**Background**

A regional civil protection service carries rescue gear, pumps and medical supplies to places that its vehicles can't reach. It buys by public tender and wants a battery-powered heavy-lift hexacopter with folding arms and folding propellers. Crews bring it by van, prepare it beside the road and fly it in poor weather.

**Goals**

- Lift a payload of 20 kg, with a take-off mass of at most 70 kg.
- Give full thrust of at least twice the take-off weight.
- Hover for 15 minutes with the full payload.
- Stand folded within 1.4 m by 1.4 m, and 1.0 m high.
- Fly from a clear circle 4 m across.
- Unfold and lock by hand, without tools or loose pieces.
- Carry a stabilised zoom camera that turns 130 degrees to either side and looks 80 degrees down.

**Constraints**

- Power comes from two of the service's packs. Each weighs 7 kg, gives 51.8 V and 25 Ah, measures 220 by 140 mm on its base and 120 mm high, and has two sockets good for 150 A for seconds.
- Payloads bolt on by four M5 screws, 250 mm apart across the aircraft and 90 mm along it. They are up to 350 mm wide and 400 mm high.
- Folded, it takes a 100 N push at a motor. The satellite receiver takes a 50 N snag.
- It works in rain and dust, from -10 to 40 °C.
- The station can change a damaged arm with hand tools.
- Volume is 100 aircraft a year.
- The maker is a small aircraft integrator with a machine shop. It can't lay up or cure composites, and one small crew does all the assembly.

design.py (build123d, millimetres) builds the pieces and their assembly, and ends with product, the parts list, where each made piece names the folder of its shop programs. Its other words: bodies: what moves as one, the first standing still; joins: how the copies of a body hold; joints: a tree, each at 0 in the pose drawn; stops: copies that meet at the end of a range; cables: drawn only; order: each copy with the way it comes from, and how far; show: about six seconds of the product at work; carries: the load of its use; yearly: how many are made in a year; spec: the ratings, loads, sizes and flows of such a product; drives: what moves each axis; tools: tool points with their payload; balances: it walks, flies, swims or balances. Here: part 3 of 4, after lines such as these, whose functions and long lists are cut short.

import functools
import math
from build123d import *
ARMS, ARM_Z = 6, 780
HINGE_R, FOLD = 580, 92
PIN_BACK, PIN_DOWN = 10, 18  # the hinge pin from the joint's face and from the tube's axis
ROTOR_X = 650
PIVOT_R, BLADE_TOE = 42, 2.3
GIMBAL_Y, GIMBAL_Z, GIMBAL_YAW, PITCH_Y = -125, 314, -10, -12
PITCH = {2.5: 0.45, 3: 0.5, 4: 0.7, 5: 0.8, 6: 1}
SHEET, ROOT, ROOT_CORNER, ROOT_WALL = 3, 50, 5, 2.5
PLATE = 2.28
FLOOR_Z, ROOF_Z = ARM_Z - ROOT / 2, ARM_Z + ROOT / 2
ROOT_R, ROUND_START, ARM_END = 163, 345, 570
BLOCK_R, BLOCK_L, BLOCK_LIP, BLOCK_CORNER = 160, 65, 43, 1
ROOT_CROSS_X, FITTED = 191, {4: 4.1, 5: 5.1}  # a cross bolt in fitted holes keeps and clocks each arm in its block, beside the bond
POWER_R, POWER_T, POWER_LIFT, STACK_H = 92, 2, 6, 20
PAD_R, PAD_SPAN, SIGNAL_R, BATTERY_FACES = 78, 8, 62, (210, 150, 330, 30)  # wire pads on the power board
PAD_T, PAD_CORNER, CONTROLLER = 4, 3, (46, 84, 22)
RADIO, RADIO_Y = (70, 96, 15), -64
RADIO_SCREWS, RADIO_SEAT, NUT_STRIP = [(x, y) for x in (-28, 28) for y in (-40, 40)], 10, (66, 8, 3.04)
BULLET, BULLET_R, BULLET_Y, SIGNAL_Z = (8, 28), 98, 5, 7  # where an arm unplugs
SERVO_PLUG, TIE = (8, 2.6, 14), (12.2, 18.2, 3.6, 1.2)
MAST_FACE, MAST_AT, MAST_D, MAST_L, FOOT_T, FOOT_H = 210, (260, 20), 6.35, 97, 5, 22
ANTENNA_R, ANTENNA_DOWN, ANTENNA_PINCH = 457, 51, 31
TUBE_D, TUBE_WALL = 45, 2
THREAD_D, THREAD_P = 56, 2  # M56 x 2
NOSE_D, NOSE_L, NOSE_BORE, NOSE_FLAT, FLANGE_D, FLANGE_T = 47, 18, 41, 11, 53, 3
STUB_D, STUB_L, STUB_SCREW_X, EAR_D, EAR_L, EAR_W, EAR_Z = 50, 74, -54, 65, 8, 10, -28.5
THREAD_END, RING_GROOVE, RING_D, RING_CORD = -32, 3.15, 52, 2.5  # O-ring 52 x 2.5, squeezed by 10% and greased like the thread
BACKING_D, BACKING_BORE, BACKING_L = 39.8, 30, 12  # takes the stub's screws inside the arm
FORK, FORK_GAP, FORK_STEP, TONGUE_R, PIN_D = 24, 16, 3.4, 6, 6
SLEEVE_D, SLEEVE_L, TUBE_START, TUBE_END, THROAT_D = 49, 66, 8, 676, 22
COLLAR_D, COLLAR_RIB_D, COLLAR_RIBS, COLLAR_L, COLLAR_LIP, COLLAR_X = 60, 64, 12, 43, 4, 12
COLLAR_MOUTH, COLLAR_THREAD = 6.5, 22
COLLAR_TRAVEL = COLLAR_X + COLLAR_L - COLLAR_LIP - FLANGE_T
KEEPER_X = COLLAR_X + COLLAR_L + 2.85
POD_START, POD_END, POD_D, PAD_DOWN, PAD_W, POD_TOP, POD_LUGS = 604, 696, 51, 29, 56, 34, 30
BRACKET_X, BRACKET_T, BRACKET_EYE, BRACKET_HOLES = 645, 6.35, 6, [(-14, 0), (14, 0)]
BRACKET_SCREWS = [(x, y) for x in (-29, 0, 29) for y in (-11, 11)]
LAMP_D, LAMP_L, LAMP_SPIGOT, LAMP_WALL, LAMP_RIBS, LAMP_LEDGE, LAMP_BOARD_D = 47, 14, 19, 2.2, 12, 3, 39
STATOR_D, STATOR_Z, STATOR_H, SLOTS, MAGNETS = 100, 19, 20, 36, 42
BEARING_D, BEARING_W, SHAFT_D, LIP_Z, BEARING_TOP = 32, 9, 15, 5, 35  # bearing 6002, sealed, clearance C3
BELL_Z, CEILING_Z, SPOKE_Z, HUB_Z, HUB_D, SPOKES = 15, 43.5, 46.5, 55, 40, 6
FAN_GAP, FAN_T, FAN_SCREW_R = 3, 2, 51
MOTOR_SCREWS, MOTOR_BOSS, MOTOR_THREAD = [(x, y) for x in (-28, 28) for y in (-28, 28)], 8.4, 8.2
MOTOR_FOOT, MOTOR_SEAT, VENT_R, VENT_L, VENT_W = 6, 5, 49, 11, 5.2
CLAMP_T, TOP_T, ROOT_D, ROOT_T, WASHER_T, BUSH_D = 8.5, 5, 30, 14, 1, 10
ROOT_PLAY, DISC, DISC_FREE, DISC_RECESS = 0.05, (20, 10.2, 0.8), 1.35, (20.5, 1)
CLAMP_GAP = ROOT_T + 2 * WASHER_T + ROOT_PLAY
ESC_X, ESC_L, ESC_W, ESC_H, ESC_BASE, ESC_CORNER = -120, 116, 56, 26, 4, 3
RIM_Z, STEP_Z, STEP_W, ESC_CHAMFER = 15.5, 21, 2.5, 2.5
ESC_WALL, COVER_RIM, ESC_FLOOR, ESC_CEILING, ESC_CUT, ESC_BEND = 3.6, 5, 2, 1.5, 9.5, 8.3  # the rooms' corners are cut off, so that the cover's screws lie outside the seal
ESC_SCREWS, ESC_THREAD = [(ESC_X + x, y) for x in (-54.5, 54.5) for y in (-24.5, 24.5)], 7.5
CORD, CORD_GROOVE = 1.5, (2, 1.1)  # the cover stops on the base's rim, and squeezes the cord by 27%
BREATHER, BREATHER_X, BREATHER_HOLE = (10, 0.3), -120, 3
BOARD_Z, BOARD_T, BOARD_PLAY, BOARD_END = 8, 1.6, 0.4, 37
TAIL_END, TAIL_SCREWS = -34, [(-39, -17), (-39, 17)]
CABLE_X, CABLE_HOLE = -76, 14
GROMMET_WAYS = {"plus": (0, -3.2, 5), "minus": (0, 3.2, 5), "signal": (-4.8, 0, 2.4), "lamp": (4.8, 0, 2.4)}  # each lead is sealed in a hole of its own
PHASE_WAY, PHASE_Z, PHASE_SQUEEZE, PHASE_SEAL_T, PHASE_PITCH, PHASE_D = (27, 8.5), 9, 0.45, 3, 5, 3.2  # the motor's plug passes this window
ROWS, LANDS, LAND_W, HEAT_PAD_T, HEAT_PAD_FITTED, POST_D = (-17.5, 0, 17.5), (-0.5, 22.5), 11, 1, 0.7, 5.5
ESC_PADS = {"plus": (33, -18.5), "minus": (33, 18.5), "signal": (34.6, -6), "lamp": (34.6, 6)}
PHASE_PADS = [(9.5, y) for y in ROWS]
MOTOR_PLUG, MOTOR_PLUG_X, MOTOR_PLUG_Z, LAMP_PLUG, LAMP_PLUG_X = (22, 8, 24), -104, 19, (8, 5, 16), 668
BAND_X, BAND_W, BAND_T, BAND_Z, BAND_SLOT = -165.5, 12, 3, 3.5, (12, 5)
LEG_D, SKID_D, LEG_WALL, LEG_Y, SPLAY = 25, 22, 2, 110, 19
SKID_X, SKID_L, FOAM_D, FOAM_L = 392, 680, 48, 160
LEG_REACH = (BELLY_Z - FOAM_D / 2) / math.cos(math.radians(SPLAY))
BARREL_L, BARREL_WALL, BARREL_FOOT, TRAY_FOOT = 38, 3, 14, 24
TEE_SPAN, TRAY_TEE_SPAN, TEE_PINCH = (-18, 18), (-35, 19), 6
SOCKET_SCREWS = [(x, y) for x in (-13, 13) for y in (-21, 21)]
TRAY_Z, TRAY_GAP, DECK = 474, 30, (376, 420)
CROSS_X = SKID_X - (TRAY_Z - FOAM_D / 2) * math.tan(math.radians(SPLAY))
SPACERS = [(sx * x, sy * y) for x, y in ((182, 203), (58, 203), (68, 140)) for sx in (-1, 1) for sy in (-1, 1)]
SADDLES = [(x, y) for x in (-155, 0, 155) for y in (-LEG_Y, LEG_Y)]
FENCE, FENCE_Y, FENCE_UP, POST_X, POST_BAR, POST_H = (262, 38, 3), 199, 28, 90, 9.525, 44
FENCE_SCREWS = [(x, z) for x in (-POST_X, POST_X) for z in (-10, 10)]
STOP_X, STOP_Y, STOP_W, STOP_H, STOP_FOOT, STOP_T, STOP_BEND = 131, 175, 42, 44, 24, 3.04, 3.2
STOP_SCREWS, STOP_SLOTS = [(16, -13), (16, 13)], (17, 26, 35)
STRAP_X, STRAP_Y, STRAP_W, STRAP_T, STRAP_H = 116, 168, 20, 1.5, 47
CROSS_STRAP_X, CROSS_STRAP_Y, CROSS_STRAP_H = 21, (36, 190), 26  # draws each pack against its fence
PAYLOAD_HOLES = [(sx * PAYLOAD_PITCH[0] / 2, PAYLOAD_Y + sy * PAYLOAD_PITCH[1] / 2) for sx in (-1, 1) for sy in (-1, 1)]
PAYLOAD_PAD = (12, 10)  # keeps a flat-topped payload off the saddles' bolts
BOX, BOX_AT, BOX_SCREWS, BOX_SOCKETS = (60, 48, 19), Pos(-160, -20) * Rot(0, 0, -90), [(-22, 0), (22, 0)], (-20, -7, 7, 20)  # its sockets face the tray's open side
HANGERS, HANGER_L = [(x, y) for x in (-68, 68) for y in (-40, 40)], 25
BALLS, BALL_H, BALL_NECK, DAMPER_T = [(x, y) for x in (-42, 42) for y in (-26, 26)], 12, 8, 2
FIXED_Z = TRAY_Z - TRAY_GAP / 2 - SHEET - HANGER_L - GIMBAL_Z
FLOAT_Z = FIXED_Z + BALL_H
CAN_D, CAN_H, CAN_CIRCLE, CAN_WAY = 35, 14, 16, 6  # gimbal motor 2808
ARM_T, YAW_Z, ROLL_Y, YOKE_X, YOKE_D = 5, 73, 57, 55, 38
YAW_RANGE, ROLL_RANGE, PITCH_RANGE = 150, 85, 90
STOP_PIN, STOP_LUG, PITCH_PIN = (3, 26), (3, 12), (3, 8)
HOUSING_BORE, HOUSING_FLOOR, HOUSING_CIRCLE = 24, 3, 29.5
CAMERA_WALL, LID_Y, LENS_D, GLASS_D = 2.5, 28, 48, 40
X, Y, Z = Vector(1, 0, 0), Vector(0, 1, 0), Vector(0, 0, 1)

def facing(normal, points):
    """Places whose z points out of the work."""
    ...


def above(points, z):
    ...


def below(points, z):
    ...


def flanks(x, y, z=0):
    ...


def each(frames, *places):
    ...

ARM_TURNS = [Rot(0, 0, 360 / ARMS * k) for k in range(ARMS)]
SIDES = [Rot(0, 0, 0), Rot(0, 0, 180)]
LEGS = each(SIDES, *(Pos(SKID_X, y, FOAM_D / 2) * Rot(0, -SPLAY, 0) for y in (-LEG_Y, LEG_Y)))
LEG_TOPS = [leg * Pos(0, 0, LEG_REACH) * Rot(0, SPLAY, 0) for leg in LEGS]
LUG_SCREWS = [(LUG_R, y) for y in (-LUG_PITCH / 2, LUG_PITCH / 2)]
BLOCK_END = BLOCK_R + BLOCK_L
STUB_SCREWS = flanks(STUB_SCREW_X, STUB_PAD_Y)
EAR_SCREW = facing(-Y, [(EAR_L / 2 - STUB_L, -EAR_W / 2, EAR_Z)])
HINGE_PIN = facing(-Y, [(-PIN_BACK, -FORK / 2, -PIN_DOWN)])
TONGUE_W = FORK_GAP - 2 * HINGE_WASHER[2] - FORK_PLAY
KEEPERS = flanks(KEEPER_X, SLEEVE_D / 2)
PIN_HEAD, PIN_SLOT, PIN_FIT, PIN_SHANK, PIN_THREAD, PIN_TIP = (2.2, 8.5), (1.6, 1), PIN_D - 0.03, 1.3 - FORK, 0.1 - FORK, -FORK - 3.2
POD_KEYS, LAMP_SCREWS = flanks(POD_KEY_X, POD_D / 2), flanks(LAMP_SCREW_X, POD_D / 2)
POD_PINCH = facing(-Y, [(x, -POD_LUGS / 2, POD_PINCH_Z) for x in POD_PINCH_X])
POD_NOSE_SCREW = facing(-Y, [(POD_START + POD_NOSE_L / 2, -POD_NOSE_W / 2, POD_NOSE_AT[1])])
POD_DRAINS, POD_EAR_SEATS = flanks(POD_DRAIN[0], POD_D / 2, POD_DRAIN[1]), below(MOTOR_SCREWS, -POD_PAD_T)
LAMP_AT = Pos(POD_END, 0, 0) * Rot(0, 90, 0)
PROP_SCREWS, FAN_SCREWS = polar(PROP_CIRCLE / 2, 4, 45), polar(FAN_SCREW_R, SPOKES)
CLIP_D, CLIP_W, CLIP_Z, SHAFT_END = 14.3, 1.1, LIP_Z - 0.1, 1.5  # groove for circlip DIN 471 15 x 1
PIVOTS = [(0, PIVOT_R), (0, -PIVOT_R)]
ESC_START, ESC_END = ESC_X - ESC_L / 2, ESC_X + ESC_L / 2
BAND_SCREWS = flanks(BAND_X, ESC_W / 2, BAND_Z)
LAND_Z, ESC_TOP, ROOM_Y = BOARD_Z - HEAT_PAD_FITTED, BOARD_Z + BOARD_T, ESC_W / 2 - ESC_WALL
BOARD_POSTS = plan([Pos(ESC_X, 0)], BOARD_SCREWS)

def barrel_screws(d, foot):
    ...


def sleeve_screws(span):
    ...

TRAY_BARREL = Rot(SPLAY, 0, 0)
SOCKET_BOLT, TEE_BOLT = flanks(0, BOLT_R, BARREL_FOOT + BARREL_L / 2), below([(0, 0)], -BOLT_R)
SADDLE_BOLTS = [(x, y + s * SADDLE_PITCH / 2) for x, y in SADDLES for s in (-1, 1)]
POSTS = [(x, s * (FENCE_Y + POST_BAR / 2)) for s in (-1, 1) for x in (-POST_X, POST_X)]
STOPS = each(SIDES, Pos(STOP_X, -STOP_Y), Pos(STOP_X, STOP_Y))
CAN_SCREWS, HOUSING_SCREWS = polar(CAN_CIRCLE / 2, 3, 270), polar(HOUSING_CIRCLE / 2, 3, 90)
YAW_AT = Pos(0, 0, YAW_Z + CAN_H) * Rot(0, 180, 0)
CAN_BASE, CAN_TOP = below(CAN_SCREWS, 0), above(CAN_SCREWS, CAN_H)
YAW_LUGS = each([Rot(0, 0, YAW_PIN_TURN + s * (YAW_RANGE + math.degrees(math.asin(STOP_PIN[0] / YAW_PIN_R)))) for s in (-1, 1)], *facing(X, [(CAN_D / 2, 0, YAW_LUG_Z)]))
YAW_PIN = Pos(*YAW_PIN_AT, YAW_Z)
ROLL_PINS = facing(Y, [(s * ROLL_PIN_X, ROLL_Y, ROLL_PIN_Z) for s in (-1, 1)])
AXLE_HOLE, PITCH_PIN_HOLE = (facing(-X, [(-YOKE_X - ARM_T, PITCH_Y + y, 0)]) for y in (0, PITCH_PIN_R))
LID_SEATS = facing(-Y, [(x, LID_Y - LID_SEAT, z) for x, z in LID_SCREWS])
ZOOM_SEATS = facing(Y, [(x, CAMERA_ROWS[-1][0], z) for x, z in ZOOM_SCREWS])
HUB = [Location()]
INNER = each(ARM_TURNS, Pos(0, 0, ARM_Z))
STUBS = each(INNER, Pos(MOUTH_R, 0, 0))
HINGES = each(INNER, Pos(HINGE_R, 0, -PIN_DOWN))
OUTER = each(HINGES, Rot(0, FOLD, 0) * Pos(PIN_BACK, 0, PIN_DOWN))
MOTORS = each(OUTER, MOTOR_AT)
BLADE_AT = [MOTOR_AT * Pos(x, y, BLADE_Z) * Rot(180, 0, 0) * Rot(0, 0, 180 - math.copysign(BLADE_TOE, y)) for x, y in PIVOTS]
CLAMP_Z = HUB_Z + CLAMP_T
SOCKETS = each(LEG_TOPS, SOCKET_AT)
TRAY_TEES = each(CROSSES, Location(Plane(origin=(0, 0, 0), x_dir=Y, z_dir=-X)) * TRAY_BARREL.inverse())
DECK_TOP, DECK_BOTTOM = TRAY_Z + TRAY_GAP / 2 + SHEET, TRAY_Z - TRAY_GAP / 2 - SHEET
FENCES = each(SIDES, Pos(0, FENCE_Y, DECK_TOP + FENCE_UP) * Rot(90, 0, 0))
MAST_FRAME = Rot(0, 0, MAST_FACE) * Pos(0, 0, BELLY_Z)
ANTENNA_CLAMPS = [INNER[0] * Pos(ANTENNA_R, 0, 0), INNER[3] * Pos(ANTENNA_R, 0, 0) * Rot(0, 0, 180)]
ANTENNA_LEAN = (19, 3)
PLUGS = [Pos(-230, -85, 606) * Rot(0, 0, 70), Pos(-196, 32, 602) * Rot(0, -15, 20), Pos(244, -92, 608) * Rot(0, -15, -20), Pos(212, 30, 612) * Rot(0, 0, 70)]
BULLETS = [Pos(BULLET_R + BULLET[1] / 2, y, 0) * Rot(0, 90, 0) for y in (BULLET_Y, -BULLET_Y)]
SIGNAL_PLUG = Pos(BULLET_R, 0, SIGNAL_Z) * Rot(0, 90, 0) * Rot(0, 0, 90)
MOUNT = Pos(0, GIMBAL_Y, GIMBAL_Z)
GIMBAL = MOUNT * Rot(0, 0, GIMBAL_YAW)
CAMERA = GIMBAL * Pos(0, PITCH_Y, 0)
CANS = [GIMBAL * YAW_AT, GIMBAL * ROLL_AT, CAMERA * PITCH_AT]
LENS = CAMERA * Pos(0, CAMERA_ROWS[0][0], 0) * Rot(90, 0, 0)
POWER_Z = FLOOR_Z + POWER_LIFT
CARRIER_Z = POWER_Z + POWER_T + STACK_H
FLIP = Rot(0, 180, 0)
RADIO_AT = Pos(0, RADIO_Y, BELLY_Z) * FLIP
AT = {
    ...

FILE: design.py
    "Radio": [RADIO_AT],
    "Nut strip": above([(0, RADIO_Y + y) for _, y in RADIO_SCREWS[:2]], FLOOR_Z),
    "Radio screw": each([RADIO_AT], *above(RADIO_SCREWS, RADIO_SEAT)),
    "Mast foot": [MAST_FRAME],
    "Foot screw": each([MAST_FRAME], *below(LUG_SCREWS, -FOOT_T)),
    "Mast": [MAST_FRAME * Pos(*MAST_AT, 0)],
    "Satellite puck": [MAST_FRAME * Pos(*MAST_AT, MAST_L)],
    "Antenna clamp": ANTENNA_CLAMPS,
    "Antenna screw": each(ANTENNA_CLAMPS, *facing(Y, [(0, 6, -ANTENNA_PINCH)])),
    "Antenna clamp nut": each(ANTENNA_CLAMPS, *facing(-Y, [(0, -6, -ANTENNA_PINCH)])),
    "Antenna": [c * Pos(0, 6, -ANTENNA_DOWN) * Rot(0, lean, 0) * Rot(90, 0, 0) * FLIP for c, lean in zip(ANTENNA_CLAMPS, ANTENNA_LEAN)],
    "Antenna nut": each(ANTENNA_CLAMPS, *facing(-Y, [(0, 1, -ANTENNA_DOWN)])),
    "Battery plug": PLUGS,
    "Stub": STUBS,
    "Backing ring": each(STUBS, Pos(STUB_SCREW_X - BACKING_L / 2, 0, 0) * Rot(0, 90, 0)),
    "Stub screw": each(STUBS, *STUB_SCREWS),
    "Ear screw": each(STUBS, *EAR_SCREW),
    "O-ring": each(STUBS, Pos(THREAD_END - RING_GROOVE / 2, 0, 0) * Rot(0, 90, 0)),
    "Hinge pin": each(STUBS, *HINGE_PIN),
    "Hinge washer": each(STUBS, *flanks(-PIN_BACK, TONGUE_W / 2, -PIN_DOWN)),
    "Hinge nut": each(STUBS, Pos(-PIN_BACK, FORK / 2, -PIN_DOWN) * Rot(-90, 0, 0)),
    "Fitting": OUTER,
    "Keeper screw": each(OUTER, *KEEPERS),
    "Collar": each(OUTER, Pos(COLLAR_X, 0, 0)),
    "Outer tube": OUTER,
    "Pod clamp": OUTER,
    "Pod pinch screw": each(OUTER, *POD_PINCH),
    "Pod nose screw": each(OUTER, *POD_NOSE_SCREW),
    "Pod key screw": each(OUTER, *POD_KEYS),
    "Pod bracket": each(OUTER, Pos(BRACKET_X, 0, POD_TOP)),
    "Bracket screw": each(each(OUTER, Pos(BRACKET_X, 0)), *above(BRACKET_SCREWS, POD_TOP + BRACKET_T)),
    "Lamp cap": each(OUTER, LAMP_AT),
    "Lamp board": each(OUTER, LAMP_AT * Pos(0, 0, LAMP_LEDGE - BOARD_T)),
    "Lamp plug": each(OUTER, Location(Plane.YZ.offset(LAMP_PLUG_X))),
    "Lamp screw": each(OUTER, *LAMP_SCREWS),
    "Controller base": MOTORS,
    "Controller cover": MOTORS,
    "Controller board": each(MOTORS, Pos(ESC_X, 0, BOARD_Z)),
    "Board screw": each(MOTORS, *above(BOARD_POSTS, ESC_TOP)),
    "Breather": each(MOTORS, Pos(BREATHER_X, 0, ESC_H - ESC_CEILING - BREATHER[1])),
    "Heat pad": each(MOTORS, *above([(ESC_X + x, 0) for x in LANDS], LAND_Z)),
    "Controller grommet": each(MOTORS, Pos(CABLE_X, 0)),
    "Controller gasket": each(MOTORS, Pos(ESC_X, 0, RIM_Z - CORD_GROOVE[1])),
    "Phase seal": each(MOTORS, Location(Plane.YZ.offset(ESC_END - PHASE_SEAL_T)) * Pos(0, PHASE_Z)),
    "Motor plug": each(MOTORS, Location(Plane.YZ.offset(MOTOR_PLUG_X)) * Pos(0, MOTOR_PLUG_Z)),
    "Controller screw": each(MOTORS, *above(ESC_SCREWS, STEP_Z)),
    "Tail screw": each(MOTORS, *above(TAIL_SCREWS, ESC_BASE)),
    "Band": MOTORS,
    "Band liner": each(MOTORS, Pos(BAND_X - BAND_W / 2, 0, -PAD_DOWN) * Rot(0, 90, 0)),
    "Band screw": each(each(MOTORS, *BAND_SCREWS), Pos(0, 0, BAND_T)),
    "Motor base": MOTORS,
    "Motor screw": each(MOTORS, *POD_EAR_SEATS),
    "Stator": MOTORS,
    "Winding": MOTORS,
    "Magnet ring": MOTORS,
    "Bearing outer ring": each(MOTORS, Pos(0, 0, LIP_Z), Pos(0, 0, BEARING_TOP - BEARING_W)),
    "Bearing inner ring": each(MOTORS, Pos(0, 0, LIP_Z), Pos(0, 0, BEARING_TOP - BEARING_W)),
    "Bearing spacer": each(MOTORS, Pos(0, 0, LIP_Z + BEARING_W)),
    "Inner spacer": each(MOTORS, Pos(0, 0, LIP_Z + BEARING_W)),
    "Bore circlip": each(MOTORS, Pos(0, 0, BEARING_TOP + 0.05)),
    "Shaft sleeve": each(MOTORS, Pos(0, 0, BEARING_TOP)),
    "Shaft": MOTORS,
    "Circlip": each(MOTORS, Pos(0, 0, CLIP_Z - 1.05)),
    "Bell": MOTORS,
    "Fan cover": each(MOTORS, Pos(0, 0, SPOKE_Z + FAN_GAP)),
    "Fan screw": each(MOTORS, *above(FAN_SCREWS, SPOKE_Z + FAN_GAP + FAN_T)),
    "Propeller hub": each(MOTORS, Pos(0, 0, HUB_Z)),
    "Propeller plate": each(MOTORS, Pos(0, 0, CLAMP_Z + CLAMP_GAP)),
    "Propeller screw": each(MOTORS, *above(PROP_SCREWS, CLAMP_Z + CLAMP_GAP + TOP_T)),
    "Blade bush": each(MOTORS, *above(PIVOTS, HUB_Z)),
    "Blade washer": each(MOTORS, *above(PIVOTS, CLAMP_Z + ROOT_PLAY), *above(PIVOTS, CLAMP_Z + CLAMP_GAP - WASHER_T)),
    "Blade spring": each(MOTORS, *above(PIVOTS, CLAMP_Z - DISC_RECESS[1] + DISC_FREE)),
    "Blade screw": each(MOTORS, *above(PIVOTS, CLAMP_Z + CLAMP_GAP + TOP_T)),
    "Left blade": each(OUTER[0::2], *BLADE_AT),
    "Right blade": each(OUTER[1::2], *BLADE_AT),
    "Leg socket": SOCKETS,
    "Socket screw": each(LEG_TOPS, *above(SOCKET_SCREWS, PLATE)),
    "Socket pinch screw": each(SOCKETS, *barrel_screws(LEG_D, BARREL_FOOT)),
    "Leg": each(LEGS, Pos(0, 0, BARREL_FOOT)),
    "Leg bolt": each(SOCKETS, SOCKET_BOLT[0]) + each(TRAY_TEES, *TEE_BOLT),
    "Leg bolt nut": each(SOCKETS, SOCKET_BOLT[1]),
    "Skid tee": LEGS,
    "Skid tee screw": each(LEGS, *barrel_screws(LEG_D, BARREL_FOOT), *sleeve_screws(TEE_SPAN)),
    "Skid": each(SIDES, Pos(SKID_X, SKID_L / 2, FOAM_D / 2) * Rot(90, 0, 0)),
    "Skid sleeve": each(SIDES, *(f * Pos(0, 0, -FOAM_L) for f in flanks(SKID_X, SKID_L / 2, FOAM_D / 2))),
    "Tray tee": TRAY_TEES,
    "Tray tee screw": each(TRAY_TEES, *each([TRAY_BARREL], *barrel_screws(SKID_D, TRAY_FOOT)), *sleeve_screws(TRAY_TEE_SPAN)),
    "Cross tube": facing(X, [(TRAY_FOOT - CROSS_X, y, TRAY_Z) for y in (-LEG_Y, LEG_Y)]),
    "Saddle": each(above(SADDLES, TRAY_Z), *(Rot(turn, 0, 0) * Rot(0, 0, 90) * Rot(90, 0, 0) for turn in (180, 0))),
    "Saddle bolt": above(SADDLE_BOLTS, DECK_TOP),
    "Saddle nut": below(SADDLE_BOLTS, DECK_BOTTOM),
    "Upper deck": [Pos(0, 0, DECK_TOP - SHEET)],
    "Lower deck": [Pos(0, 0, DECK_BOTTOM)],
    "Payload pad": above(PAYLOAD_HOLES, DECK_BOTTOM - PAYLOAD_PAD[1]),
    "Deck spacer": above(SPACERS, DECK_BOTTOM + SHEET),
    "Upper deck screw": above(SPACERS, DECK_TOP),
    "Lower deck screw": below(SPACERS, DECK_BOTTOM),
    "Fence": FENCES,
    "Fence post": above(POSTS, DECK_TOP),
    "Post screw": below(POSTS, DECK_TOP - SHEET),
    "Fence screw": each(FENCES, *above(FENCE_SCREWS, FENCE[2])),
    "Pack stop": each(STOPS, Pos(0, 0, DECK_TOP)),
    "Stop screw": each(STOPS, *above(STOP_SCREWS, DECK_TOP + STOP_T)),
    "Stop nut": each(STOPS, *below(STOP_SCREWS, DECK_TOP - SHEET)),
    "Strap": above([(0, -STRAP_Y), (0, STRAP_Y)], DECK_TOP),

    "Cross strap": each(SIDES, Pos(CROSS_STRAP_X, sum(CROSS_STRAP_Y) / 2, DECK_TOP) * Rot(0, 0, 90)),
    "Gimbal box": [BOX_AT * Pos(0, 0, DECK_BOTTOM + SHEET)],
    "Box screw": each([BOX_AT], *below(BOX_SCREWS, DECK_BOTTOM)),
    "Hanger": each([MOUNT], *above(HANGERS, FIXED_Z)),
    "Hanger head screw": each([MOUNT], *above(HANGERS, FIXED_Z + HANGER_L + SHEET)),
    "Hanger foot screw": each([MOUNT], *below(HANGERS, FIXED_Z - DAMPER_T)),
    "Fixed plate": [MOUNT * Pos(0, 0, FIXED_Z - DAMPER_T)],
    "Floating plate": [MOUNT * Pos(0, 0, FLOAT_Z)],
    "Damper": each([MOUNT], *above(BALLS, FIXED_Z)),
    "Yaw housing": [MOUNT * Pos(0, 0, YAW_Z + CAN_H)],
    "Housing screw": each([MOUNT], *above(HOUSING_SCREWS, FLOAT_Z + DAMPER_T)),
    "Gimbal stator": [MOUNT * YAW_AT, *CANS[1:]],
    "Gimbal rotor": CANS,
    "Short can screw": each([MOUNT * YAW_AT], *below(CAN_SCREWS, -HOUSING_FLOOR)) + each(CANS[2:], *above(CAN_SCREWS, CAN_H + 3)),
    "Can screw": each(CANS[:2], *above(CAN_SCREWS, CAN_H + ARM_T)) + each(CANS[1:], *below(CAN_SCREWS, -ARM_T)),
    "Yaw arm": [GIMBAL],
    "Yoke": [GIMBAL],
    "Stop pin": each(each([GIMBAL], YAW_PIN, *ROLL_PINS), Pos(0, 0, -ARM_T)),
    "Stop lug": each(each([MOUNT * Pos(0, 0, YAW_Z + CAN_H)], *YAW_LUGS), Pos(0, 0, (HOUSING_BORE - CAN_D) / 2)),
    "Pitch stop pin": each(each([GIMBAL], *PITCH_PIN_HOLE), Pos(0, 0, -PITCH_PIN[1])),
    "Yoke cap": [CAMERA * Pos(YOKE_X + ARM_T, 0, 0) * Rot(0, 90, 0)],
    "Pitch axle": [CAMERA * Pos(-YOKE_X - ARM_T, 0, 0) * Rot(0, -90, 0)],
    "Idler outer ring": [CAMERA * Pos(2 - YOKE_X, 0, 0) * Rot(0, 90, 0)],
    "Idler inner ring": [CAMERA * Pos(2 - YOKE_X, 0, 0) * Rot(0, 90, 0)],
    "Camera shell": [CAMERA],
    "Camera lid": [CAMERA],
    "Lid screw": each([CAMERA], *LID_SEATS),
    "Zoom block": [CAMERA],
    "Zoom screw": each([CAMERA], *ZOOM_SEATS),
    "Lens ring": [LENS],
    "Lens glass": [LENS * Pos(0, 0, -4)],
}


def copies(name, shape):
    return [place * shape for place in AT[name]]


# ================================================================ Pieces
LAMINATE = "phenolic laminate"
BLACK, CARBON, NYLON, RED = "#1c1d20 anodised", "#2a2b2d plastic", "#222325 plastic", "#b01e28 anodised"
STATOR = "wound stator 100 x 20 of a frameless outrunner motor, 36 slots, 90 KV, 52 V 4200 W"
GIMBAL_MOTOR = "brushless gimbal motor 2808, hollow shaft, with encoder, 12 V 4 W"
BULLET_PAIR = "sleeved bullet connector pair 5.5 mm, 100 A"  # plus and minus face opposite ways, so that an arm can't be crossed
BLADE = "folding propeller blade 42 inch, carbon epoxy on foam with a solid neck, root faced to 14 and reamed, 2850 rpm, sold in balanced pairs"


def thread(male, d, start, end, pitch=None):
    return {"male": male, "d": d, "pitch": pitch or PITCH[d], "from": list(start), "to": list(end)}


def tapped(m, places, depth):
    return [thread(False, m, p.position, (p * Pos(0, 0, -depth)).position) for p in places]


def made(folder, material="aluminium 6061-T6", finish=BLACK, **more):
    return {"folder": folder, "material": material, "finish": finish, **more}


def unit(name, grams, finish, material="plastic", threads=()):
    return {"bought": name, "grams": grams, "finish": finish, "material": material, **({"threads": threads} if threads else {})}


def screw(name):
    return {"bought": name, "finish": "stainless steel"}


def spacer(length, finish):
    return unit(f"aluminium round spacer M3 x {length}, threaded, outside 6", round(0.06 * length, 1), finish, "aluminium", tapped(3, [Pos(0, 0, length)], length))


def tube(d, wall, length, threads=()):
    return unit(f"roll-wrapped carbon fibre tube {d} x {d - 2 * wall}, {length:.0f} long", round(math.pi * (d - wall) * wall * length * 1.55e-3), CARBON, "carbon fibre", threads)


# Threads without a nylon insert go in with medium threadlocker, and the boards are lacquered: neither is drawn
PIECES = {
    "Lower plate": made("lower_plate", "aluminium 7075-T6"),
    "Upper plate": made("upper_plate", "aluminium 7075-T6"),
    "Lead grommet": unit("oval rubber grommet 30 x 16", 2.5, "black rubber", "rubber"),
    "Deck grommet": unit("oval rubber grommet 30 x 16, for 3 mm sheet", 2.5, "black rubber", "rubber"),
    "Cover": made("cover", "ASA", "white plastic"),
    "Cover lug": made("cover_lug"),
    "Lug screw": screw("ISO7380 M3x8"),
    "Cover screw": screw("ISO7380 M3x8"),
    "Pillar": spacer(ROOT, RED),
    "Pillar foot screw": screw("ISO7380 M3x8"),
    "Pillar head screw": screw("ISO7380 M3x8"),
    "Inner arm": tube(TUBE_D, ROOT_WALL, ARM_END - ROOT_R),
    "Arm fairing": made("fairing", "ASA", CARBON),
    "Root block": made("root_block"),
    "Root bolt": screw("ISO4762 M4x10"),
    "Root dowel": screw("ISO2338 5x10"),
    "Root cross bolt": screw("ISO4762 M5x60"),
    "Root cross nut": {"bought": "ISO7040 M5"},
    "Power board": made("power_board", "FR4", "green plastic"),
    "Arm connector": unit(BULLET_PAIR + ", red, socket toward the packs", 6, "#d2322d plastic"),
    "Return connector": unit(BULLET_PAIR + ", black, pin toward the packs", 6, "black plastic"),
    "Signal plug": unit("keyed and latched signal plug, 2.54 mm", 0.5, "black plastic"),
    "Cable tie": unit("cable tie 3.6 x 140, nylon, 180 N", 0.7, "black plastic", "PA6") | {"flexible": True},
    "Board sleeve": unit("aluminium round spacer M3 x 6, plain, outside 6", 0.3, "plain aluminium", "aluminium"),
    "Stack spacer": spacer(STACK_H, RED),
    "Stack screw": screw("ISO7380 M3x16"),
    "Carrier": made("carrier", LAMINATE, CARBON),
    "Carrier screw": screw("ISO7380 M3x8"),
    "Damping pad": made("damping_pad", "foam", "dark grey foam"),
    "Flight controller": unit("flight controller 5 V 2.5 W, with two power inputs, three inertial sensors and barometer", 90, "black plastic"),
    "Radio": unit("radio air unit 12 V 5 W, control and video link", 110, BLACK, "aluminium"),
    "Nut strip": made("nut_strip", finish="plain aluminium"),
    "Radio screw": screw("ISO7380 M3x16"),
    "Mast foot": made("mast_foot"),
    "Foot screw": screw("ISO7380 M3x16"),
    "Mast": made("mast", "aluminium 7075-T6"),
    "Satellite puck": unit("satellite receiver with compass, 5 V 0.5 W", 48, "black plastic"),
    "Antenna clamp": made("antenna_clamp", "PA12", NYLON),
    "Antenna screw": screw("ISO7380 M3x20"),
    "Antenna clamp nut": {"bought": "ISO10511 M3"},
    "Antenna": unit("rod antenna 2.4 GHz with bulkhead socket", 25, "black plastic", threads=[thread(True, 6, (0, 0, 0), (0, 0, -10))]),
    "Antenna nut": {"bought": "ISO4035 M6"},
    "Battery plug": unit("two-pole keyed battery plug, shrouded 6 mm pins, 70 A, 150 A for seconds", 15, "#f0b81e plastic"),
    "Stub": made("stub", "aluminium 7075-T6", threads=[thread(True, THREAD_D, (-NOSE_L, 0, 0), (THREAD_END, 0, 0), THREAD_P)]),
    "Backing ring": made("backing_ring", finish="plain aluminium"),
    "Stub screw": screw("ISO7380 M4x12"),
    "Ear screw": screw("ISO7380 M3x10"),
    "O-ring": {"bought": "ORING 52x2.5"},
    "Hinge pin": made("hinge_pin", "stainless steel 420", "stainless steel", threads=[thread(True, 5, (0, 0, PIN_THREAD), (0, 0, PIN_TIP))]),
    "Hinge washer": unit("friction washer 6.1 x 11.5 x 0.5, vulcanised fibre", 0.1, "black plastic", "vulcanised fibre"),
    "Hinge nut": screw("ISO4035 M5"),
    "Fitting": made("fitting", "aluminium 7075-T6"),
    "Keeper screw": screw("ISO7380 M3x4"),
    "Collar": made("collar", threads=[thread(False, THREAD_D, (COLLAR_MOUTH, 0, 0), (COLLAR_THREAD, 0, 0), THREAD_P)]),
    "Outer tube": tube(TUBE_D, TUBE_WALL, TUBE_END - TUBE_START, tapped(3, flanks(KEEPER_X, TUBE_D / 2), TUBE_WALL)),
    "Pod clamp": made("pod", "aluminium 6063-T6"),
    "Pod pinch screw": screw("ISO4762 M4x25"),
    "Pod nose screw": screw("ISO4762 M3x12"),
    "Pod key screw": screw("ISO7380 M3x5"),
    "Pod bracket": made("bracket"),
    "Bracket screw": screw("ISO7380 M3x12"),
    "Lamp cap": made("lamp_cap", "PC", "clear"),
    "Lamp board": made("lamp_board", "FR4", "white plastic"),
    "Lamp plug": unit("two-pole keyed and latched connector pair, 3 A", 1, "black plastic"),
    "Lamp screw": screw("ISO7380 M2.5x5"),
    "Controller base": made("esc_base"),
    "Controller cover": made("esc_cover"),
    "Controller board": made("esc_board", "FR4", "green plastic"),
    "Board screw": screw("ISO7380 M2.5x6"),
    "Breather": unit("self-adhesive membrane vent on a polyester carrier ring, 10 across, IP67", 0.05, "white plastic", "PET"),
    "Heat pad": unit("self-adhesive ceramic-filled thermal gap pad 11 x 48 x 1, punched, 6 W/m K, Shore 00 40, insulating 4 kV", 1.5, "grey rubber", "silicone"),
    "Controller grommet": unit("multi-hole sealing grommet for hole 18, leads 2 x 5 and 2 x 2.4, EPDM", 2, "black rubber", "rubber"),
    "Controller gasket": unit("endless sealing cord 1.5, 303 long, silicone 50 Shore A", 0.6, "black rubber", "silicone"),
    "Phase seal": made("phase_seal", "silicone", "black rubber"),
    "Motor plug": unit("three-pole keyed motor connector pair, 70 A, 140 A for seconds", 10, "#f0b81e plastic"),
    "Controller screw": screw("ISO7380 M3x12"),
    "Tail screw": screw("ISO7380 M3x10"),
    "Band": made("band", "PA12", NYLON),
    "Band liner": unit("self-adhesive foam tape 12 x 2", 0.4, "black foam", "foam"),
    "Band screw": screw("ISO7380 M3x8"),
    "Motor base": made("motor_base"),
    "Motor screw": screw("ISO4762 M4x12"),
    "Stator": unit(STATOR, 370, "dark grey paint", "steel"),
    "Winding": unit(STATOR, 290, "copper", "copper"),
    "Magnet ring": unit("magnet rotor 113 x 22 of a frameless outrunner motor, 42 poles", 275, "nickel", "steel"),
    "Bearing outer ring": {"bought": "BEARING 6002"},
    "Bearing inner ring": {"bought": "BEARING 6002"},
    "Bearing spacer": made("bearing_spacer", finish="plain aluminium"),
    "Inner spacer": made("inner_spacer", finish="plain aluminium"),
    "Bore circlip": unit("bore circlip DIN 472 32 x 1.2, groove 33.7 x 1.3", 2.3, "blackened steel", "spring steel") | {"flexible": True},
    "Shaft sleeve": made("shaft_sleeve", finish="plain aluminium"),
    "Shaft": made("shaft", "stainless steel 420", "stainless steel"),
    "Circlip": unit("shaft circlip DIN 471 15 x 1", 0.7, "blackened steel", "spring steel") | {"flexible": True},
    "Bell": made("bell"),
    "Fan cover": made("fan_cover", "PA6-GF30", NYLON),
    "Fan screw": screw("ISO7380 M2.5x8"),
    "Propeller hub": made("prop_hub", "aluminium 7075-T6"),
    "Propeller plate": made("prop_plate", "aluminium 7075-T6"),
    "Propeller screw": screw("ISO7380 M4x40"),
    "Blade bush": made("blade_bush", "stainless steel 303", "stainless steel"),
    "Blade washer": unit("thrust washer 10.2 x 28 x 1, stainless, PTFE-faced", 4.2, "stainless steel", "stainless steel"),
    "Blade spring": unit("disc spring DIN 2093 B, 20 x 10.2 x 0.8, 748 N", 1.46, "stainless steel", "stainless spring steel") | {"flexible": True},
    "Blade screw": screw("ISO7380 M6x10"),
    "Left blade": unit(BLADE + ", left hand", 145, NYLON, "carbon fibre"),
    "Right blade": unit(BLADE + ", right hand", 145, NYLON, "carbon fibre"),
    "Leg socket": made("leg_socket"),
    "Socket screw": screw("ISO7380 M4x12"),
    "Socket pinch screw": screw("ISO4762 M3x10"),
    "Leg": tube(LEG_D, LEG_WALL, LEG_REACH - 2 * BARREL_FOOT),
    "Leg bolt": screw("ISO4762 M3x35"),
    "Leg bolt nut": {"bought": "ISO10511 M3"},
    "Skid tee": made("skid_tee"),
    "Skid tee screw": screw("ISO4762 M3x10"),
    "Skid": tube(SKID_D, LEG_WALL, SKID_L),
    "Skid sleeve": made("skid_sleeve", "foam", "#3c3c3c foam"),
    "Tray tee": made("tray_tee"),
    "Tray tee screw": screw("ISO4762 M3x10"),
    "Cross tube": tube(SKID_D, LEG_WALL, 2 * (CROSS_X - TRAY_FOOT)),
    "Saddle": made("saddle"),
    "Saddle bolt": screw("ISO10642 M3x45"),
    "Saddle nut": {"bought": "ISO10511 M3"},
    "Upper deck": made("upper_deck", LAMINATE, CARBON),
    "Lower deck": made("lower_deck", LAMINATE, CARBON),
    "Payload pad": unit("aluminium round spacer M5 x 10, plain, outside 12", 2.4, BLACK, "aluminium"),
    "Deck spacer": spacer(TRAY_GAP, RED),
    "Upper deck screw": screw("ISO10642 M3x10"),
    "Lower deck screw": screw("ISO7380 M3x8"),
    "Fence": made("fence", LAMINATE, CARBON),
    "Fence post": made("fence_post"),
    "Post screw": screw("ISO7380 M3x10"),
    "Fence screw": screw("ISO10642 M3x10"),
    "Pack stop": made("pack_stop", "aluminium 5052-H32"),
    "Stop screw": screw("ISO7380 M3x12"),
    "Stop nut": {"bought": "ISO10511 M3"},
    "Strap": unit("hook-and-loop webbing strap with buckle, 20 x 850", 22, "black fabric", "fabric"),
    "Cross strap": unit("hook-and-loop webbing strap with buckle, 20 x 700", 18, "black fabric", "fabric"),
    "Gimbal box": unit("three-axis gimbal controller 12 V, limited to 1 A with its motors", 60, BLACK, "aluminium", tapped(3, below(BOX_SCREWS, 0), 7)),
    "Box screw": screw("ISO7380 M3x8"),
    "Hanger": spacer(HANGER_L, BLACK),
    "Hanger head screw": screw("ISO7380 M3x8"),
    "Hanger foot screw": screw("ISO7380 M3x8"),
    "Fixed plate": made("fixed_plate", LAMINATE, CARBON),
    "Floating plate": made("floating_plate", LAMINATE, CARBON),
    "Damper": unit("rubber damper ball 17 x 12", 2, "black rubber", "rubber"),
    "Yaw housing": made("yaw_housing"),
    "Housing screw": screw("ISO7380 M2.5x8"),
    "Gimbal stator": unit(GIMBAL_MOTOR, 24, BLACK, "aluminium", tapped(2.5, CAN_BASE, 4)),
    "Gimbal rotor": unit(GIMBAL_MOTOR, 18, BLACK, "aluminium", tapped(2.5, CAN_TOP, 4)),
    "Short can screw": screw("ISO7380 M2.5x6"),
    "Can screw": screw("ISO7380 M2.5x8"),
    "Yaw arm": made("yaw_arm"),
    "Yoke": made("yoke"),
    "Stop pin": {"bought": "ISO2338 3x26", "finish": "blackened steel"},
    "Stop lug": {"bought": "ISO2338 3x12", "finish": "blackened steel"},
    "Pitch stop pin": screw("ISO2338 3x8"),
    "Yoke cap": made("yoke_cap"),
    "Pitch axle": made("pitch_axle"),
    "Idler outer ring": {"bought": "BEARING 6801"},
    "Idler inner ring": {"bought": "BEARING 6801"},
    "Camera shell": made("camera_shell", "PA12", NYLON),
    "Camera lid": made("camera_lid", "PA12", NYLON),
    "Lid screw": {"bought": "TAPPING 2.2x9.5"},
    "Zoom block": unit("zoom camera block 30x with inertial sensor, 12 V 4 W", 170, "black plastic", threads=tapped(2.5, each(ZOOM_SEATS, Pos(0, 0, -CAMERA_WALL)), 5)),
    "Zoom screw": screw("ISO7380 M2.5x6"),
    "Lens ring": made("lens_ring"),
    "Lens glass": unit("optical window 40 x 2", 6, "clear", "glass"),
}


# ================================================================ Bodies, joints and fastenings
def named(name, part=0, parts=1):
    """The copies of a piece; with parts, those of one arm, leg or side."""
    count = len(AT[name]) // parts
    return [f"{name}-{part * count + n + 1}" for n in range(count)]


def of_arm(k, *names):
    return [copy for name in names for copy in named(name, k, ARMS)]


def place(copy):
    name, _, number = copy.rpartition("-")
    return AT[name][int(number) - 1]


def spot(frame, *point):
    return [round(v, 3) for v in (frame * Pos(*point)).position] if point else [round(v, 3) for v in frame.position]


def way(frame, direction=Z):
    return [round(v, 5) for v in (frame * Pos(direction)).position - frame.position]


def blades(k):
    return named("Right blade" if k % 2 else "Left blade", k // 2, ARMS // 2)


SPREAD = 90 + BLADE_TOE
BLADE_SWING = (216.5, 213.5)  # until the trailing or the leading edge meets the hub
THREAD_RUN = COLLAR_TRAVEL - COLLAR_MOUTH - COLLAR_X - NOSE_L
LOCK_TURN = 360 * THREAD_RUN / THREAD_P
BODIES, JOINTS, JOINS, STOPS_AT, DRIVES = {"frame": ["Lower plate-1"]}, [], [], [], []
for k in range(ARMS):
    n = k + 1
    arm, collar, rotor, fold = f"arm {n}", f"collar {n}", f"rotor {n}", f"fold {n}"
    BODIES[arm] = of_arm(k, "Fitting", "Keeper screw", "Outer tube", "Pod clamp", "Pod pinch screw", "Pod nose screw", "Pod key screw", "Pod bracket", "Bracket screw", "Lamp cap", "Lamp board",
                         "Lamp screw", "Controller base", "Controller cover", "Controller board", "Heat pad", "Controller grommet", "Controller screw", "Tail screw", "Band", "Band screw", "Motor base",
                         "Motor screw", "Stator", "Winding", "Bearing outer ring", "Bearing spacer", "Bore circlip", "Board screw", "Breather", "Band liner",
                         "Hinge washer", "Controller gasket", "Phase seal", "Motor plug", "Lamp plug")
    BODIES[collar] = of_arm(k, "Collar")
    BODIES[rotor] = of_arm(k, "Bell", "Magnet ring", "Shaft", "Circlip", "Bearing inner ring", "Fan cover", "Fan screw", "Propeller hub", "Propeller plate", "Propeller screw",
                           "Blade bush", "Blade washer", "Blade spring", "Blade screw", "Shaft sleeve", "Inner spacer")
    JOINTS += [
        {"name": fold, "type": "hinge", "on": "frame", "moves": arm, "at": spot(HINGES[k]), "axis": way(HINGES[k], -Y), "range": [0, FOLD],
         "holds_by": [of_arm(k, "Hinge washer")[0], f"Stub-{n}"]},  # this friction only keeps it folded: level, it is held by hand until the collar is home
        {"name": f"lock {n}", "type": "turn-slide", "on": arm, "moves": collar, "at": spot(OUTER[k], COLLAR_X + COLLAR_L, 0, 0), "axis": way(OUTER[k], -X), "range": [0, COLLAR_TRAVEL],
         "after": {fold: FOLD}},  # the collar slides up to the stub's thread, and from there is a screw of 2 mm pitch
        {"name": rotor, "type": "hinge", "on": arm, "moves": rotor, "at": spot(MOTORS[k], 0, 0, STATOR_Z), "axis": way(MOTORS[k], Z if k % 2 else -Z),
         "after": {fold: FOLD, f"blade {n}a": SPREAD, f"blade {n}b": SPREAD}}]
    STOPS_AT += [{"joint": fold, "at": angle, "between": of_arm(k, "Fitting", "Stub")} for angle in (0, FOLD)]
    DRIVES.append({"joint": rotor, "by": of_arm(k, "Stator", "Magnet ring"), "rated": 6, "peak": 14, "speed": 2850 * 6, "brake": False})
    for blade, washer, letter, turn, swing in zip(blades(k), of_arm(k, "Blade washer")[:2], "ab", (Z, -Z), BLADE_SWING[::-1 if k % 2 else 1]):
        BODIES[f"blade {n}{letter}"] = [blade]
        JOINTS.append({"name": f"blade {n}{letter}", "type": "hinge", "on": rotor, "moves": f"blade {n}{letter}", "at": spot(place(blade)), "axis": way(place(blade), turn),
                       "range": [0, swing], "after": {fold: FOLD}, "holds_by": [washer, blade]})
    JOINS += [[*of_arm(k, a, b), how] for a, b, how in (
        ("Root block", "Inner arm", "glue"), ("Backing ring", "Inner arm", "glue"), ("Stub", "Inner arm", "glue"), ("Fitting", "Outer tube", "glue"), ("Pod clamp", "Outer tube", "clamp"), ("Lamp board", "Lamp cap", "glue"),
        ("Stator", "Motor base", "glue"), ("Magnet ring", "Bell", "glue"), ("Shaft", "Bell", "press"), ("Circlip", "Shaft", "snap"), ("Controller grommet", "Controller base", "snap"),
        ("Bore circlip", "Motor base", "snap"), ("Breather", "Controller cover", "glue"), ("Band liner", "Band", "glue"), ("Arm fairing", "Inner arm", "glue"),
        ("Phase seal", "Controller base", "press"))]
    JOINS += [[dowel, f"Root block-{n}", "press"] for dowel in of_arm(k, "Root dowel")] + [[washer, f"Fitting-{n}", "glue"] for washer in of_arm(k, "Hinge washer")]
    JOINS += [[pad, f"Controller base-{n}", "glue"] for pad in of_arm(k, "Heat pad")] + [[bush, f"Propeller hub-{n}", "press"] for bush in of_arm(k, "Blade bush")]
    JOINS += [[ring, f"Motor base-{n}", "glue"] for ring in of_arm(k, "Bearing outer ring")] + [[ring, f"Shaft-{n}", "press"] for ring in of_arm(k, "Bearing inner ring")]

BODIES["yaw arm"] = ["Yaw arm-1", "Stop pin-1", "Gimbal rotor-1", "Gimbal stator-2", *named("Can screw", 0, 4), *named("Can screw", 2, 4)]
BODIES["yoke"] = ["Yoke-1", "Stop pin-2", "Stop pin-3", "Pitch stop pin-1", "Gimbal rotor-2", "Gimbal stator-3", "Yoke cap-1", "Pitch axle-1", "Idler inner ring-1", *named("Can screw", 1, 4), *named("Can screw", 3, 4)]
BODIES["camera"] = ["Camera shell-1", "Camera lid-1", "Gimbal rotor-3", "Idler outer ring-1", "Zoom block-1", "Lens ring-1", "Lens glass-1", *named("Lid screw"), *named("Zoom screw"),
                    *named("Short can screw", 1, 2)]
JOINTS += [{"name": "yaw", "type": "hinge", "on": "frame", "moves": "yaw arm", "at": spot(CANS[0]), "axis": [0, 0, 1], "range": [-YAW_RANGE - GIMBAL_YAW, YAW_RANGE - GIMBAL_YAW]},
           {"name": "roll", "type": "hinge", "on": "yaw arm", "moves": "yoke", "at": spot(CANS[1]), "axis": way(GIMBAL, Y), "range": [-ROLL_RANGE, ROLL_RANGE]},
           {"name": "pitch", "type": "hinge", "on": "yoke", "moves": "camera", "at": spot(CAMERA), "axis": way(GIMBAL, X), "range": [-PITCH_RANGE, PITCH_RANGE]}]
STOPS_AT += [{"joint": joint, "at": angle, "between": pair} for joint, angle, pair in (
    ("yaw", -YAW_RANGE - GIMBAL_YAW, ["Stop pin-1", "Stop lug-1"]), ("yaw", YAW_RANGE - GIMBAL_YAW, ["Stop pin-1", "Stop lug-2"]),
    ("roll", -ROLL_RANGE, ["Stop pin-3", "Yaw arm-1"]), ("roll", ROLL_RANGE, ["Stop pin-2", "Yaw arm-1"]),
    ("pitch", -PITCH_RANGE, ["Camera shell-1", "Pitch stop pin-1"]), ("pitch", PITCH_RANGE, ["Camera shell-1", "Pitch stop pin-1"]))]
# Direct drive, about 0.03 N m per root watt: 0.06 at the motor's 4 W, and 0.1 with all 12 W of the gimbal's rail on one axis
DRIVES += [{"joint": axis, "by": [f"Gimbal stator-{n}", f"Gimbal rotor-{n}"], "rated": 0.06, "peak": 0.1, "speed": 120, "brake": False} for n, axis in enumerate(("yaw", "roll", "pitch"), 1)]
for n in range(1, 5):
    JOINS += [[f"{clamp}-{n}", f"Leg-{n}", "clamp"] for clamp in ("Leg socket", "Skid tee", "Tray tee")]
    JOINS += [[f"Skid tee-{n}", f"Skid-{(n + 1) // 2}", "clamp"], [f"Skid sleeve-{n}", f"Skid-{(n + 1) // 2}", "glue"], [f"Tray tee-{n}", f"Cross tube-{1 + (n in (2, 3))}", "clamp"],
              [f"Damper-{n}", "Fixed plate-1", "snap"], [f"Damper-{n}", "Floating plate-1", "snap"], [f"Cable tie-{n}", f"Pillar-{BATTERY_FACES[n - 1] * ARMS // 360 + 1}", "tie"]]
JOINS += [[saddle, f"Cross tube-{n % 2 + 1}", "clamp"] for n in range(len(SADDLES)) for saddle in named("Saddle", n, len(SADDLES))]
HUB_GROMMETS, DECK_GROMMETS = named("Lead grommet"), named("Deck grommet")
JOINS += [[pin, link, "press"] for pin, link in zip(named("Stop pin") + named("Pitch stop pin") + named("Stop lug"), ["Yaw arm-1", *["Yoke-1"] * 3, *["Yaw housing-1"] * 2])]
JOINS += [[grommet, "Lower plate-1", "snap"] for grommet in HUB_GROMMETS] + [[grommet, "Lower deck-1", "snap"] for grommet in DECK_GROMMETS]
JOINS += [[strip, "Lower plate-1", "glue"] for strip in named("Nut strip")]
JOINS += [[pad, "Lower deck-1", "glue"] for pad in named("Payload pad")]
JOINS += [["Antenna clamp-1", "Inner arm-1", "clamp"], ["Antenna clamp-2", "Inner arm-4", "clamp"], ["Idler inner ring-1", "Pitch axle-1", "press"]]
JOINS += [[f"{a}-1", f"{b}-1", "glue"] for a, b in (
    ("Damping pad", "Carrier"), ("Flight controller", "Damping pad"), ("Mast", "Mast foot"), ("Satellite puck", "Mast"), ("Yoke cap", "Yoke"), ("Pitch axle", "Yoke"),
    ("Idler outer ring", "Camera shell"), ("Lens ring", "Camera shell"), ("Lens glass", "Lens ring"))]


# ================================================================ Order of assembly
def put(what, frame=Location(), direction=Z, travel=60):
    return {"put": [what] if isinstance(what, str) else what, "from": way(frame, direction), "travel": travel}


def first(copy):
    return {"put": [copy]}


def driven(fasteners, travel=30):
    """Screws, nuts and washers come along their own axes, those of one direction together."""
    steps = {}
    for copy in fasteners:
        steps.setdefault(tuple(round(v, 2) + 0 for v in way(place(copy))), put([], place(copy), Z, travel))["put"].append(copy)
    return list(steps.values())


def group(name, *steps):
    return {"group": name, "steps": list(steps)}


def arm_groups(k):
    n, motor, outer, inner = k + 1, MOTORS[k], OUTER[k], INNER[k]
    one = functools.partial(of_arm, k)
    rings, washers = list(zip(one("Bearing outer ring"), one("Bearing inner ring"))), one("Blade washer")
    clamp = {0: ["Antenna clamp-1"], 3: ["Antenna clamp-2"]}.get(k)
    return [
        group(f"bell {n}", first(f"Bell-{n}"), put(one("Shaft"), motor, Z, 70), put(one("Shaft sleeve"), motor, -Z), put(one("Magnet ring"), motor, -Z)),
        group(f"motor {n}", first(f"Motor base-{n}"), put(list(rings[0]), motor), put(one("Bearing spacer"), motor), put(one("Inner spacer"), motor), put(list(rings[1]), motor),
              put(one("Bore circlip"), motor), put(one("Stator", "Winding"), motor), put(f"@bell {n}", motor), put(one("Circlip"), motor, -Z, 15)),
        group(f"controller cover {n}", first(f"Controller cover-{n}"), put(one("Breather"), motor, -Z)),
        group(f"band {n}", first(f"Band-{n}"), put(one("Band liner"), motor, -X)),
        group(f"controller {n}", first(f"Controller base-{n}"), put(one("Controller grommet"), motor), put(one("Heat pad"), motor), put(one("Controller gasket"), motor),
              put(one("Controller board"), motor), *driven(one("Board screw"))),
        group(f"lamp {n}", first(f"Lamp cap-{n}"), put(one("Lamp board"), outer, -X)),
        group(f"propeller {n}", first(f"Propeller hub-{n}"), put(one("Blade bush"), motor, -Z), put(one("Blade spring"), motor), put(washers[:2], motor), put(blades(k), motor),
              put(washers[2:], motor), put(one("Propeller plate"), motor), *driven(one("Blade screw"))),
        group(f"fitting {n}", first(f"Fitting-{n}"), *driven(one("Hinge washer"))),
        # The controller comes straight down on the tube, its leads first. The motor's plug goes in by the window, and the seal on its leads after it; the cover is tied by no lead
        group(f"outer arm {n}", first(f"Outer tube-{n}"), put(f"@fitting {n}", outer, -X, 80), put(one("Collar"), outer, X, 700), *driven(one("Keeper screw")),
              put(f"@band {n}", outer, X, 240), put(one("Pod clamp"), outer, X, 100), *driven(one("Pod key screw", "Pod pinch screw", "Pod nose screw"), 40), put(f"@controller {n}", motor), *driven(one("Tail screw"), 40),
              put(f"@motor {n}", motor), *({"put": [s], "path": [way(place(s), 12.2 * Z), way(motor, math.copysign(30, y) * Y)]} for s, (_, y) in zip(one("Motor screw"), MOTOR_SCREWS)),
              put(one("Motor plug"), motor), {"put": one("Phase seal"), "path": [way(motor, (PHASE_SEAL_T + 0.5) * X), way(motor, 70 * Y)]}, put(one("Lamp plug"), outer, X),
              put(f"@controller cover {n}", motor), *driven(one("Controller screw", "Band screw")), put(one("Fan cover"), motor), *driven(one("Fan screw")), put(one("Pod bracket"), outer),
              *driven(one("Bracket screw")), put(f"@lamp {n}", outer, X), *driven(one("Lamp screw")), put(f"@propeller {n}", motor), *driven(one("Propeller screw"), 45)),
        group(f"root {n}", first(f"Root block-{n}"), *driven(one("Root dowel"))),
        group(f"stub {n}", first(f"Stub-{n}"), put(one("O-ring"), inner, X)),
        # Block and stub are bonded and bolted on a plate that holds the dowels and the hinge's bore parallel
        group(f"inner arm {n}", first(f"Inner arm-{n}"), put(f"@root {n}", inner, -X, 90), *driven(one("Root cross bolt"), 70), *driven(one("Root cross nut")),
              put(one("Arm fairing"), inner, X, 360), *([put(clamp, inner, X, 140)] if clamp else []),
              put(one("Backing ring"), inner, X), put(f"@stub {n}", inner, X, 80), *driven(one("Stub screw", "Ear screw")))]


def skid_group(side):
    tees, sleeves = named("Skid tee", side, 2), named("Skid sleeve", side, 2)
    return group(f"skid {side + 1}", first(f"Skid-{side + 1}"), *(put(tee, SIDES[side], d, 280) for tee, d in zip(tees, (-Y, Y))),
                 *(put(sleeve, SIDES[side], d, 180) for sleeve, d in zip(sleeves, (Y, -Y))))


CAN_SETS, SADDLE_HALVES = [named("Can screw", n, 4) for n in range(4)], named("Saddle")
CAN_PAIRS = [list(pair) for pair in zip(named("Gimbal stator"), named("Gimbal rotor"))]
ORDER = [
    *(step for k in range(ARMS) for step in arm_groups(k)), skid_group(0), skid_group(1),
    group("camera back", first("Camera lid-1"), put("Zoom block-1", CAMERA, -Y, 40), *driven(named("Zoom screw"))),
    group("camera", first("Camera shell-1"), put(CAN_PAIRS[2], CAMERA, X),
          *({"put": [s], "path": [way(CAMERA, -20 * X), way(CAMERA, 70 * Y)]} for s in named("Short can screw", 1, 2)),
          put(["Idler outer ring-1", "Idler inner ring-1"], CAMERA, -X), put("Lens ring-1", LENS), put("Lens glass-1", LENS), put("@camera back", CAMERA, Y, 110), *driven(named("Lid screw"), 100)),
    group("yoke", first("Yoke-1"), *driven(named("Stop pin")[1:])),
    group("yaw arm", first("Yaw arm-1"), put("Stop pin-1"), put(CAN_PAIRS[1], GIMBAL, -Y), *driven(CAN_SETS[2])),
    group("gimbal", first("Yaw housing-1"), put(CAN_PAIRS[0], MOUNT, -Z), *driven(named("Short can screw", 0, 2), 55), put("Floating plate-1"), *driven(named("Housing screw")),
          put(named("Damper"), MOUNT, -Z), put("Fixed plate-1", MOUNT, -Z, 70), *driven(named("Stop lug")), put("@yaw arm", MOUNT, -Z),
          *driven(CAN_SETS[0]), put("@yoke", GIMBAL, -Y), *driven(CAN_SETS[1]), put("@camera", GIMBAL, -Y, 100), *driven(CAN_SETS[3]), put("Yoke cap-1", GIMBAL, X),
          put("Pitch stop pin-1", GIMBAL, -X), put("Pitch axle-1", GIMBAL, -X)),
    group("upper deck", first("Upper deck-1"), put(named("Fence post")), *driven(named("Post screw")), put(named("Fence")), *driven(named("Fence screw")), put(named("Pack stop")),
          *driven(named("Stop screw")), *driven(named("Stop nut")), {"put": named("Strap"), "in_place": "threaded"}, {"put": named("Cross strap"), "in_place": "threaded"}),
    *(group(f"cross tube {n}", first(f"Cross tube-{n}"), put(f"Tray tee-{a}", HUB[0], X), put(f"Tray tee-{b}", HUB[0], -X),
            *driven(named("Tray tee screw", a - 1, 4)[:2] + named("Tray tee screw", b - 1, 4)[:2])) for n, a, b in ((1, 1, 4), (2, 2, 3))),
    group("tray", first("Lower deck-1"), put(DECK_GROMMETS), put(named("Payload pad"), HUB[0], -Z), put("Gimbal box-1"), *driven(named("Box screw")), put(named("Deck spacer")), *driven(named("Lower deck screw")),
          put(named("Hanger"), MOUNT, -Z), *driven(named("Hanger head screw")), put(SADDLE_HALVES[0::2]), put(["@cross tube 1", "@cross tube 2"]), put(SADDLE_HALVES[1::2]), put("@upper deck"),
          *driven(named("Upper deck screw")), *driven(named("Saddle bolt"), 55), *driven(named("Saddle nut"))),
    group("mast", first("Mast foot-1"), put("Mast-1"), put("Satellite puck-1")),
    first("Lower plate-1"), put(HUB_GROMMETS), put(named("Nut strip")), put(named("Leg socket"), HUB[0], -Z), *driven(named("Socket screw")), put(named("Cover lug")), *driven(named("Lug screw")),
    put(named("Pillar")), *driven(named("Pillar foot screw")), {"put": named("Cable tie"), "in_place": "tied"},
    *(put(f"@inner arm {k + 1}", INNER[k], Z, 100) for k in range(ARMS)), put("Upper plate-1"),
    *driven(named("Pillar head screw")), *driven(named("Root bolt")),
    put(named("Board sleeve"), travel=70), put("Power board-1"), put(named("Stack spacer")), *driven(named("Stack screw")), put("Carrier-1"), *driven(named("Carrier screw")),
    put("Damping pad-1"), put("Flight controller-1"), put("Radio-1", HUB[0], -Z), *driven(named("Radio screw")),
    put("@mast", MAST_FRAME, X), *driven(named("Foot screw")),
    put(named("Battery plug"), HUB[0], -Z), put(named("Leg", 0, 2), LEGS[0], -Z), put("@tray", LEGS[0], -Z, 560), put(named("Leg", 1, 2), LEGS[2], -Z, 780), *driven(named("Socket pinch screw")),
    *driven([s for n in range(4) for s in named("Tray tee screw", n, 4)[2:]], 12), *driven(named("Leg bolt"), 45), *driven(named("Leg bolt nut")), put("@skid 1", LEGS[0], -Z), put("@skid 2", LEGS[2], -Z), *driven(named("Skid tee screw"), 14),
    put("@gimbal", MOUNT, -Z), *driven(named("Hanger foot screw"), 14), put(named("Signal plug")[ARMS:], HUB[0], -Z),
    *driven(named("Antenna screw")), *driven(named("Antenna clamp nut")), *driven(named("Antenna")), *driven(named("Antenna nut")),
    *(step for k in range(ARMS) for step in (put(f"@outer arm {k + 1}", INNER[k], X, 160), *driven(of_arm(k, "Hinge pin", "Hinge nut")))),
    put(named("Arm connector") + named("Return connector")), put(named("Signal plug")[:ARMS]), put("Cover-1", travel=130), *driven(named("Cover screw"))]


# ================================================================ Cables
# 51.8 V (58.8 full), 140 A hovering, 560 A at full thrust for seconds: four plugs of 150 A on 8 AWG leads -> power board -> for each arm a 100 A fuse, a shunt and a 10 AWG pair
#   (93 A) -> speed controller -> motor plug -> three phases -> stator
# The two packs, each with its cell protection, fuse and two anti-spark sockets, are not drawn
# Five rails of 1 A on the power board, each with its own fuse and converter: 5 V twice, on two plugs, for the flight controller, which feeds the satellite puck;
#   12 V for the radio; 12 V for the camera; 12 V for the gimbal box and its motors. The flight controller reads the packs' voltage and current
# Each speed controller makes its own 12 V for its gate drivers and its fused lamp, holds the phases to 130 A and the rotor to 2850 rpm, trips at 160 A and cuts back when hot
# A lead of several cores is drawn as one, and the arms' leads run in braided sleeve over the edges of hinge and tube
# A twisted pair in each arm gives the throttle through an optocoupler. There is no stop button: the radio's kill command stops the motors, and the plugs isolate the packs
# The gimbal's jacketed lead ends in the yaw housing; through the axes its 20 cores go on as a loose bundle of AWG 36 wire and micro-coax, 2.5 across
BLACK_LEAD, RED_LEAD, ORANGE_LEAD = "black rubber", "#d2322d rubber", "#c8643c rubber"


def route(body, frame, *points):
    return [(body, Vector(*spot(frame, *p))) for p in points]


def cable(d, finish, points):
    """A cable through the points, each heading from the one before to the one after."""
    through = []
    for n, (body, p) in enumerate(points):
        legs = [(b[1] - a[1]) for a, b in zip(points[max(n - 1, 0):n + 1], points[max(n - 1, 0) + 1:n + 2])]
        heading = sum((leg.normalized() * min(leg.length, 60) ** 0.5 * (4 if leg.length > 150 else 1) for leg in legs), Vector()).normalized()
        through.append([body, [round(v, 2) for v in p], [round(v, 3) for v in heading]])
    return {"d": d, "finish": finish, "through": through}


POWER_TOP, HOLE_X = POWER_Z + POWER_T, ROTOR_X + CABLE_X
CONTROLLER_Z = CARRIER_Z + SHEET + PAD_T + CONTROLLER[2] / 2
CABLES = []
for k in range(ARMS):
    arm = f"arm {k + 1}"
    for name, finish, y, z, plug, ends in (("plus", RED_LEAD, 1, 0, BULLETS[0], (-BULLET[1] / 2, BULLET[1] / 2)), ("minus", BLACK_LEAD, -1, 0, BULLETS[1], (-BULLET[1] / 2, BULLET[1] / 2)),
                                           ("signal", BLACK_LEAD, 0, 4, SIGNAL_PLUG, (0, SERVO_PLUG[2]))):
        start, (gx, gy, d), (px, py) = (PAD_R, y * PAD_SPAN) if y else (SIGNAL_R, -2), GROMMET_WAYS[name], ESC_PADS[name]
        CABLES.append(cable(d, finish, route("frame", ARM_TURNS[k], (*start, POWER_TOP), (start[0] + 4, start[1], POWER_TOP + 12)) + route("frame", INNER[k] * plug, (0, 0, ends[0] - 5), (0, 0, ends[0]))))
        CABLES.append(cable(d, BLACK_LEAD, route("frame", INNER[k] * plug, (0, 0, ends[1]), (0, 0, ends[1] + 15))
                            + route("frame", INNER[k], (BLOCK_R, 3 * y, z + 7), (ROOT_CROSS_X, 3 * y, z + 7), (BLOCK_END, 3 * y, z + 6), (ROUND_START, 3 * y, z), (HINGE_R - 8, 3 * y, z))
                            + route(arm, OUTER[k], (4, 3 * y, z), (HOLE_X - 40, 3 * y, z), (HOLE_X - 12, 3 * y, z - 3), (HOLE_X + gx, -gy, -17), (HOLE_X + gx, -gy, -27))
                            + route(arm, MOTORS[k], (CABLE_X + gx, gy, 6), *(((CABLE_X, 0.35 * py, 12), (CABLE_X - 2, 0.8 * py, 16.5), (px + ESC_X + 2, py, 15.5)) if y else ((CABLE_X + gx, gy, 11), (px + ESC_X + 2, 0.7 * py, 13))),
                                    (px + ESC_X, py, ESC_TOP))))
    for (x, y), s in zip(PHASE_PADS, (-1, 0, 1)):
        CABLES.append(cable(PHASE_D, BLACK_LEAD, route(arm, MOTORS[k], (x + ESC_X, y, ESC_TOP), (x + ESC_X + 0.5, 0.8 * y, MOTOR_PLUG_Z - 2.5), (MOTOR_PLUG_X, 7 * s, MOTOR_PLUG_Z))))
        CABLES.append(cable(PHASE_D, BLACK_LEAD, route(arm, MOTORS[k], (MOTOR_PLUG_X + MOTOR_PLUG[2], 7 * s, MOTOR_PLUG_Z), (CABLE_X + 3, PHASE_PITCH * s, MOTOR_PLUG_Z - 2),
                                                       (ESC_END - 7, PHASE_PITCH * s, PHASE_Z + 1), (ESC_END - PHASE_SEAL_T, PHASE_PITCH * s, PHASE_Z), (ESC_END + 1, PHASE_PITCH * s, PHASE_Z),
                                                       (-VENT_R - 2, 10.4 * s, 8), (-VENT_R + 2, 10 * s, STATOR_Z - 3.5))))
    (gx, gy, d), (px, py) = GROMMET_WAYS["lamp"], ESC_PADS["lamp"]
    CABLES.append(cable(d, BLACK_LEAD, route(arm, MOTORS[k], (px + ESC_X, py, ESC_TOP), (px + ESC_X + 3, 0.6 * py, 13), (CABLE_X + 2, 0, 12), (CABLE_X + gx, gy, 6), (CABLE_X + gx, gy, -3), (CABLE_X + gx, gy, -9))
                        + route(arm, OUTER[k], (HOLE_X + 30, 0, -8), (LAMP_PLUG_X - 15, 0, 0), (LAMP_PLUG_X, 0, 0))))
    CABLES.append(cable(d, BLACK_LEAD, route(arm, OUTER[k], (LAMP_PLUG_X + LAMP_PLUG[2], 0, 0), (POD_END + LAMP_LEDGE - BOARD_T, 0, 0))))
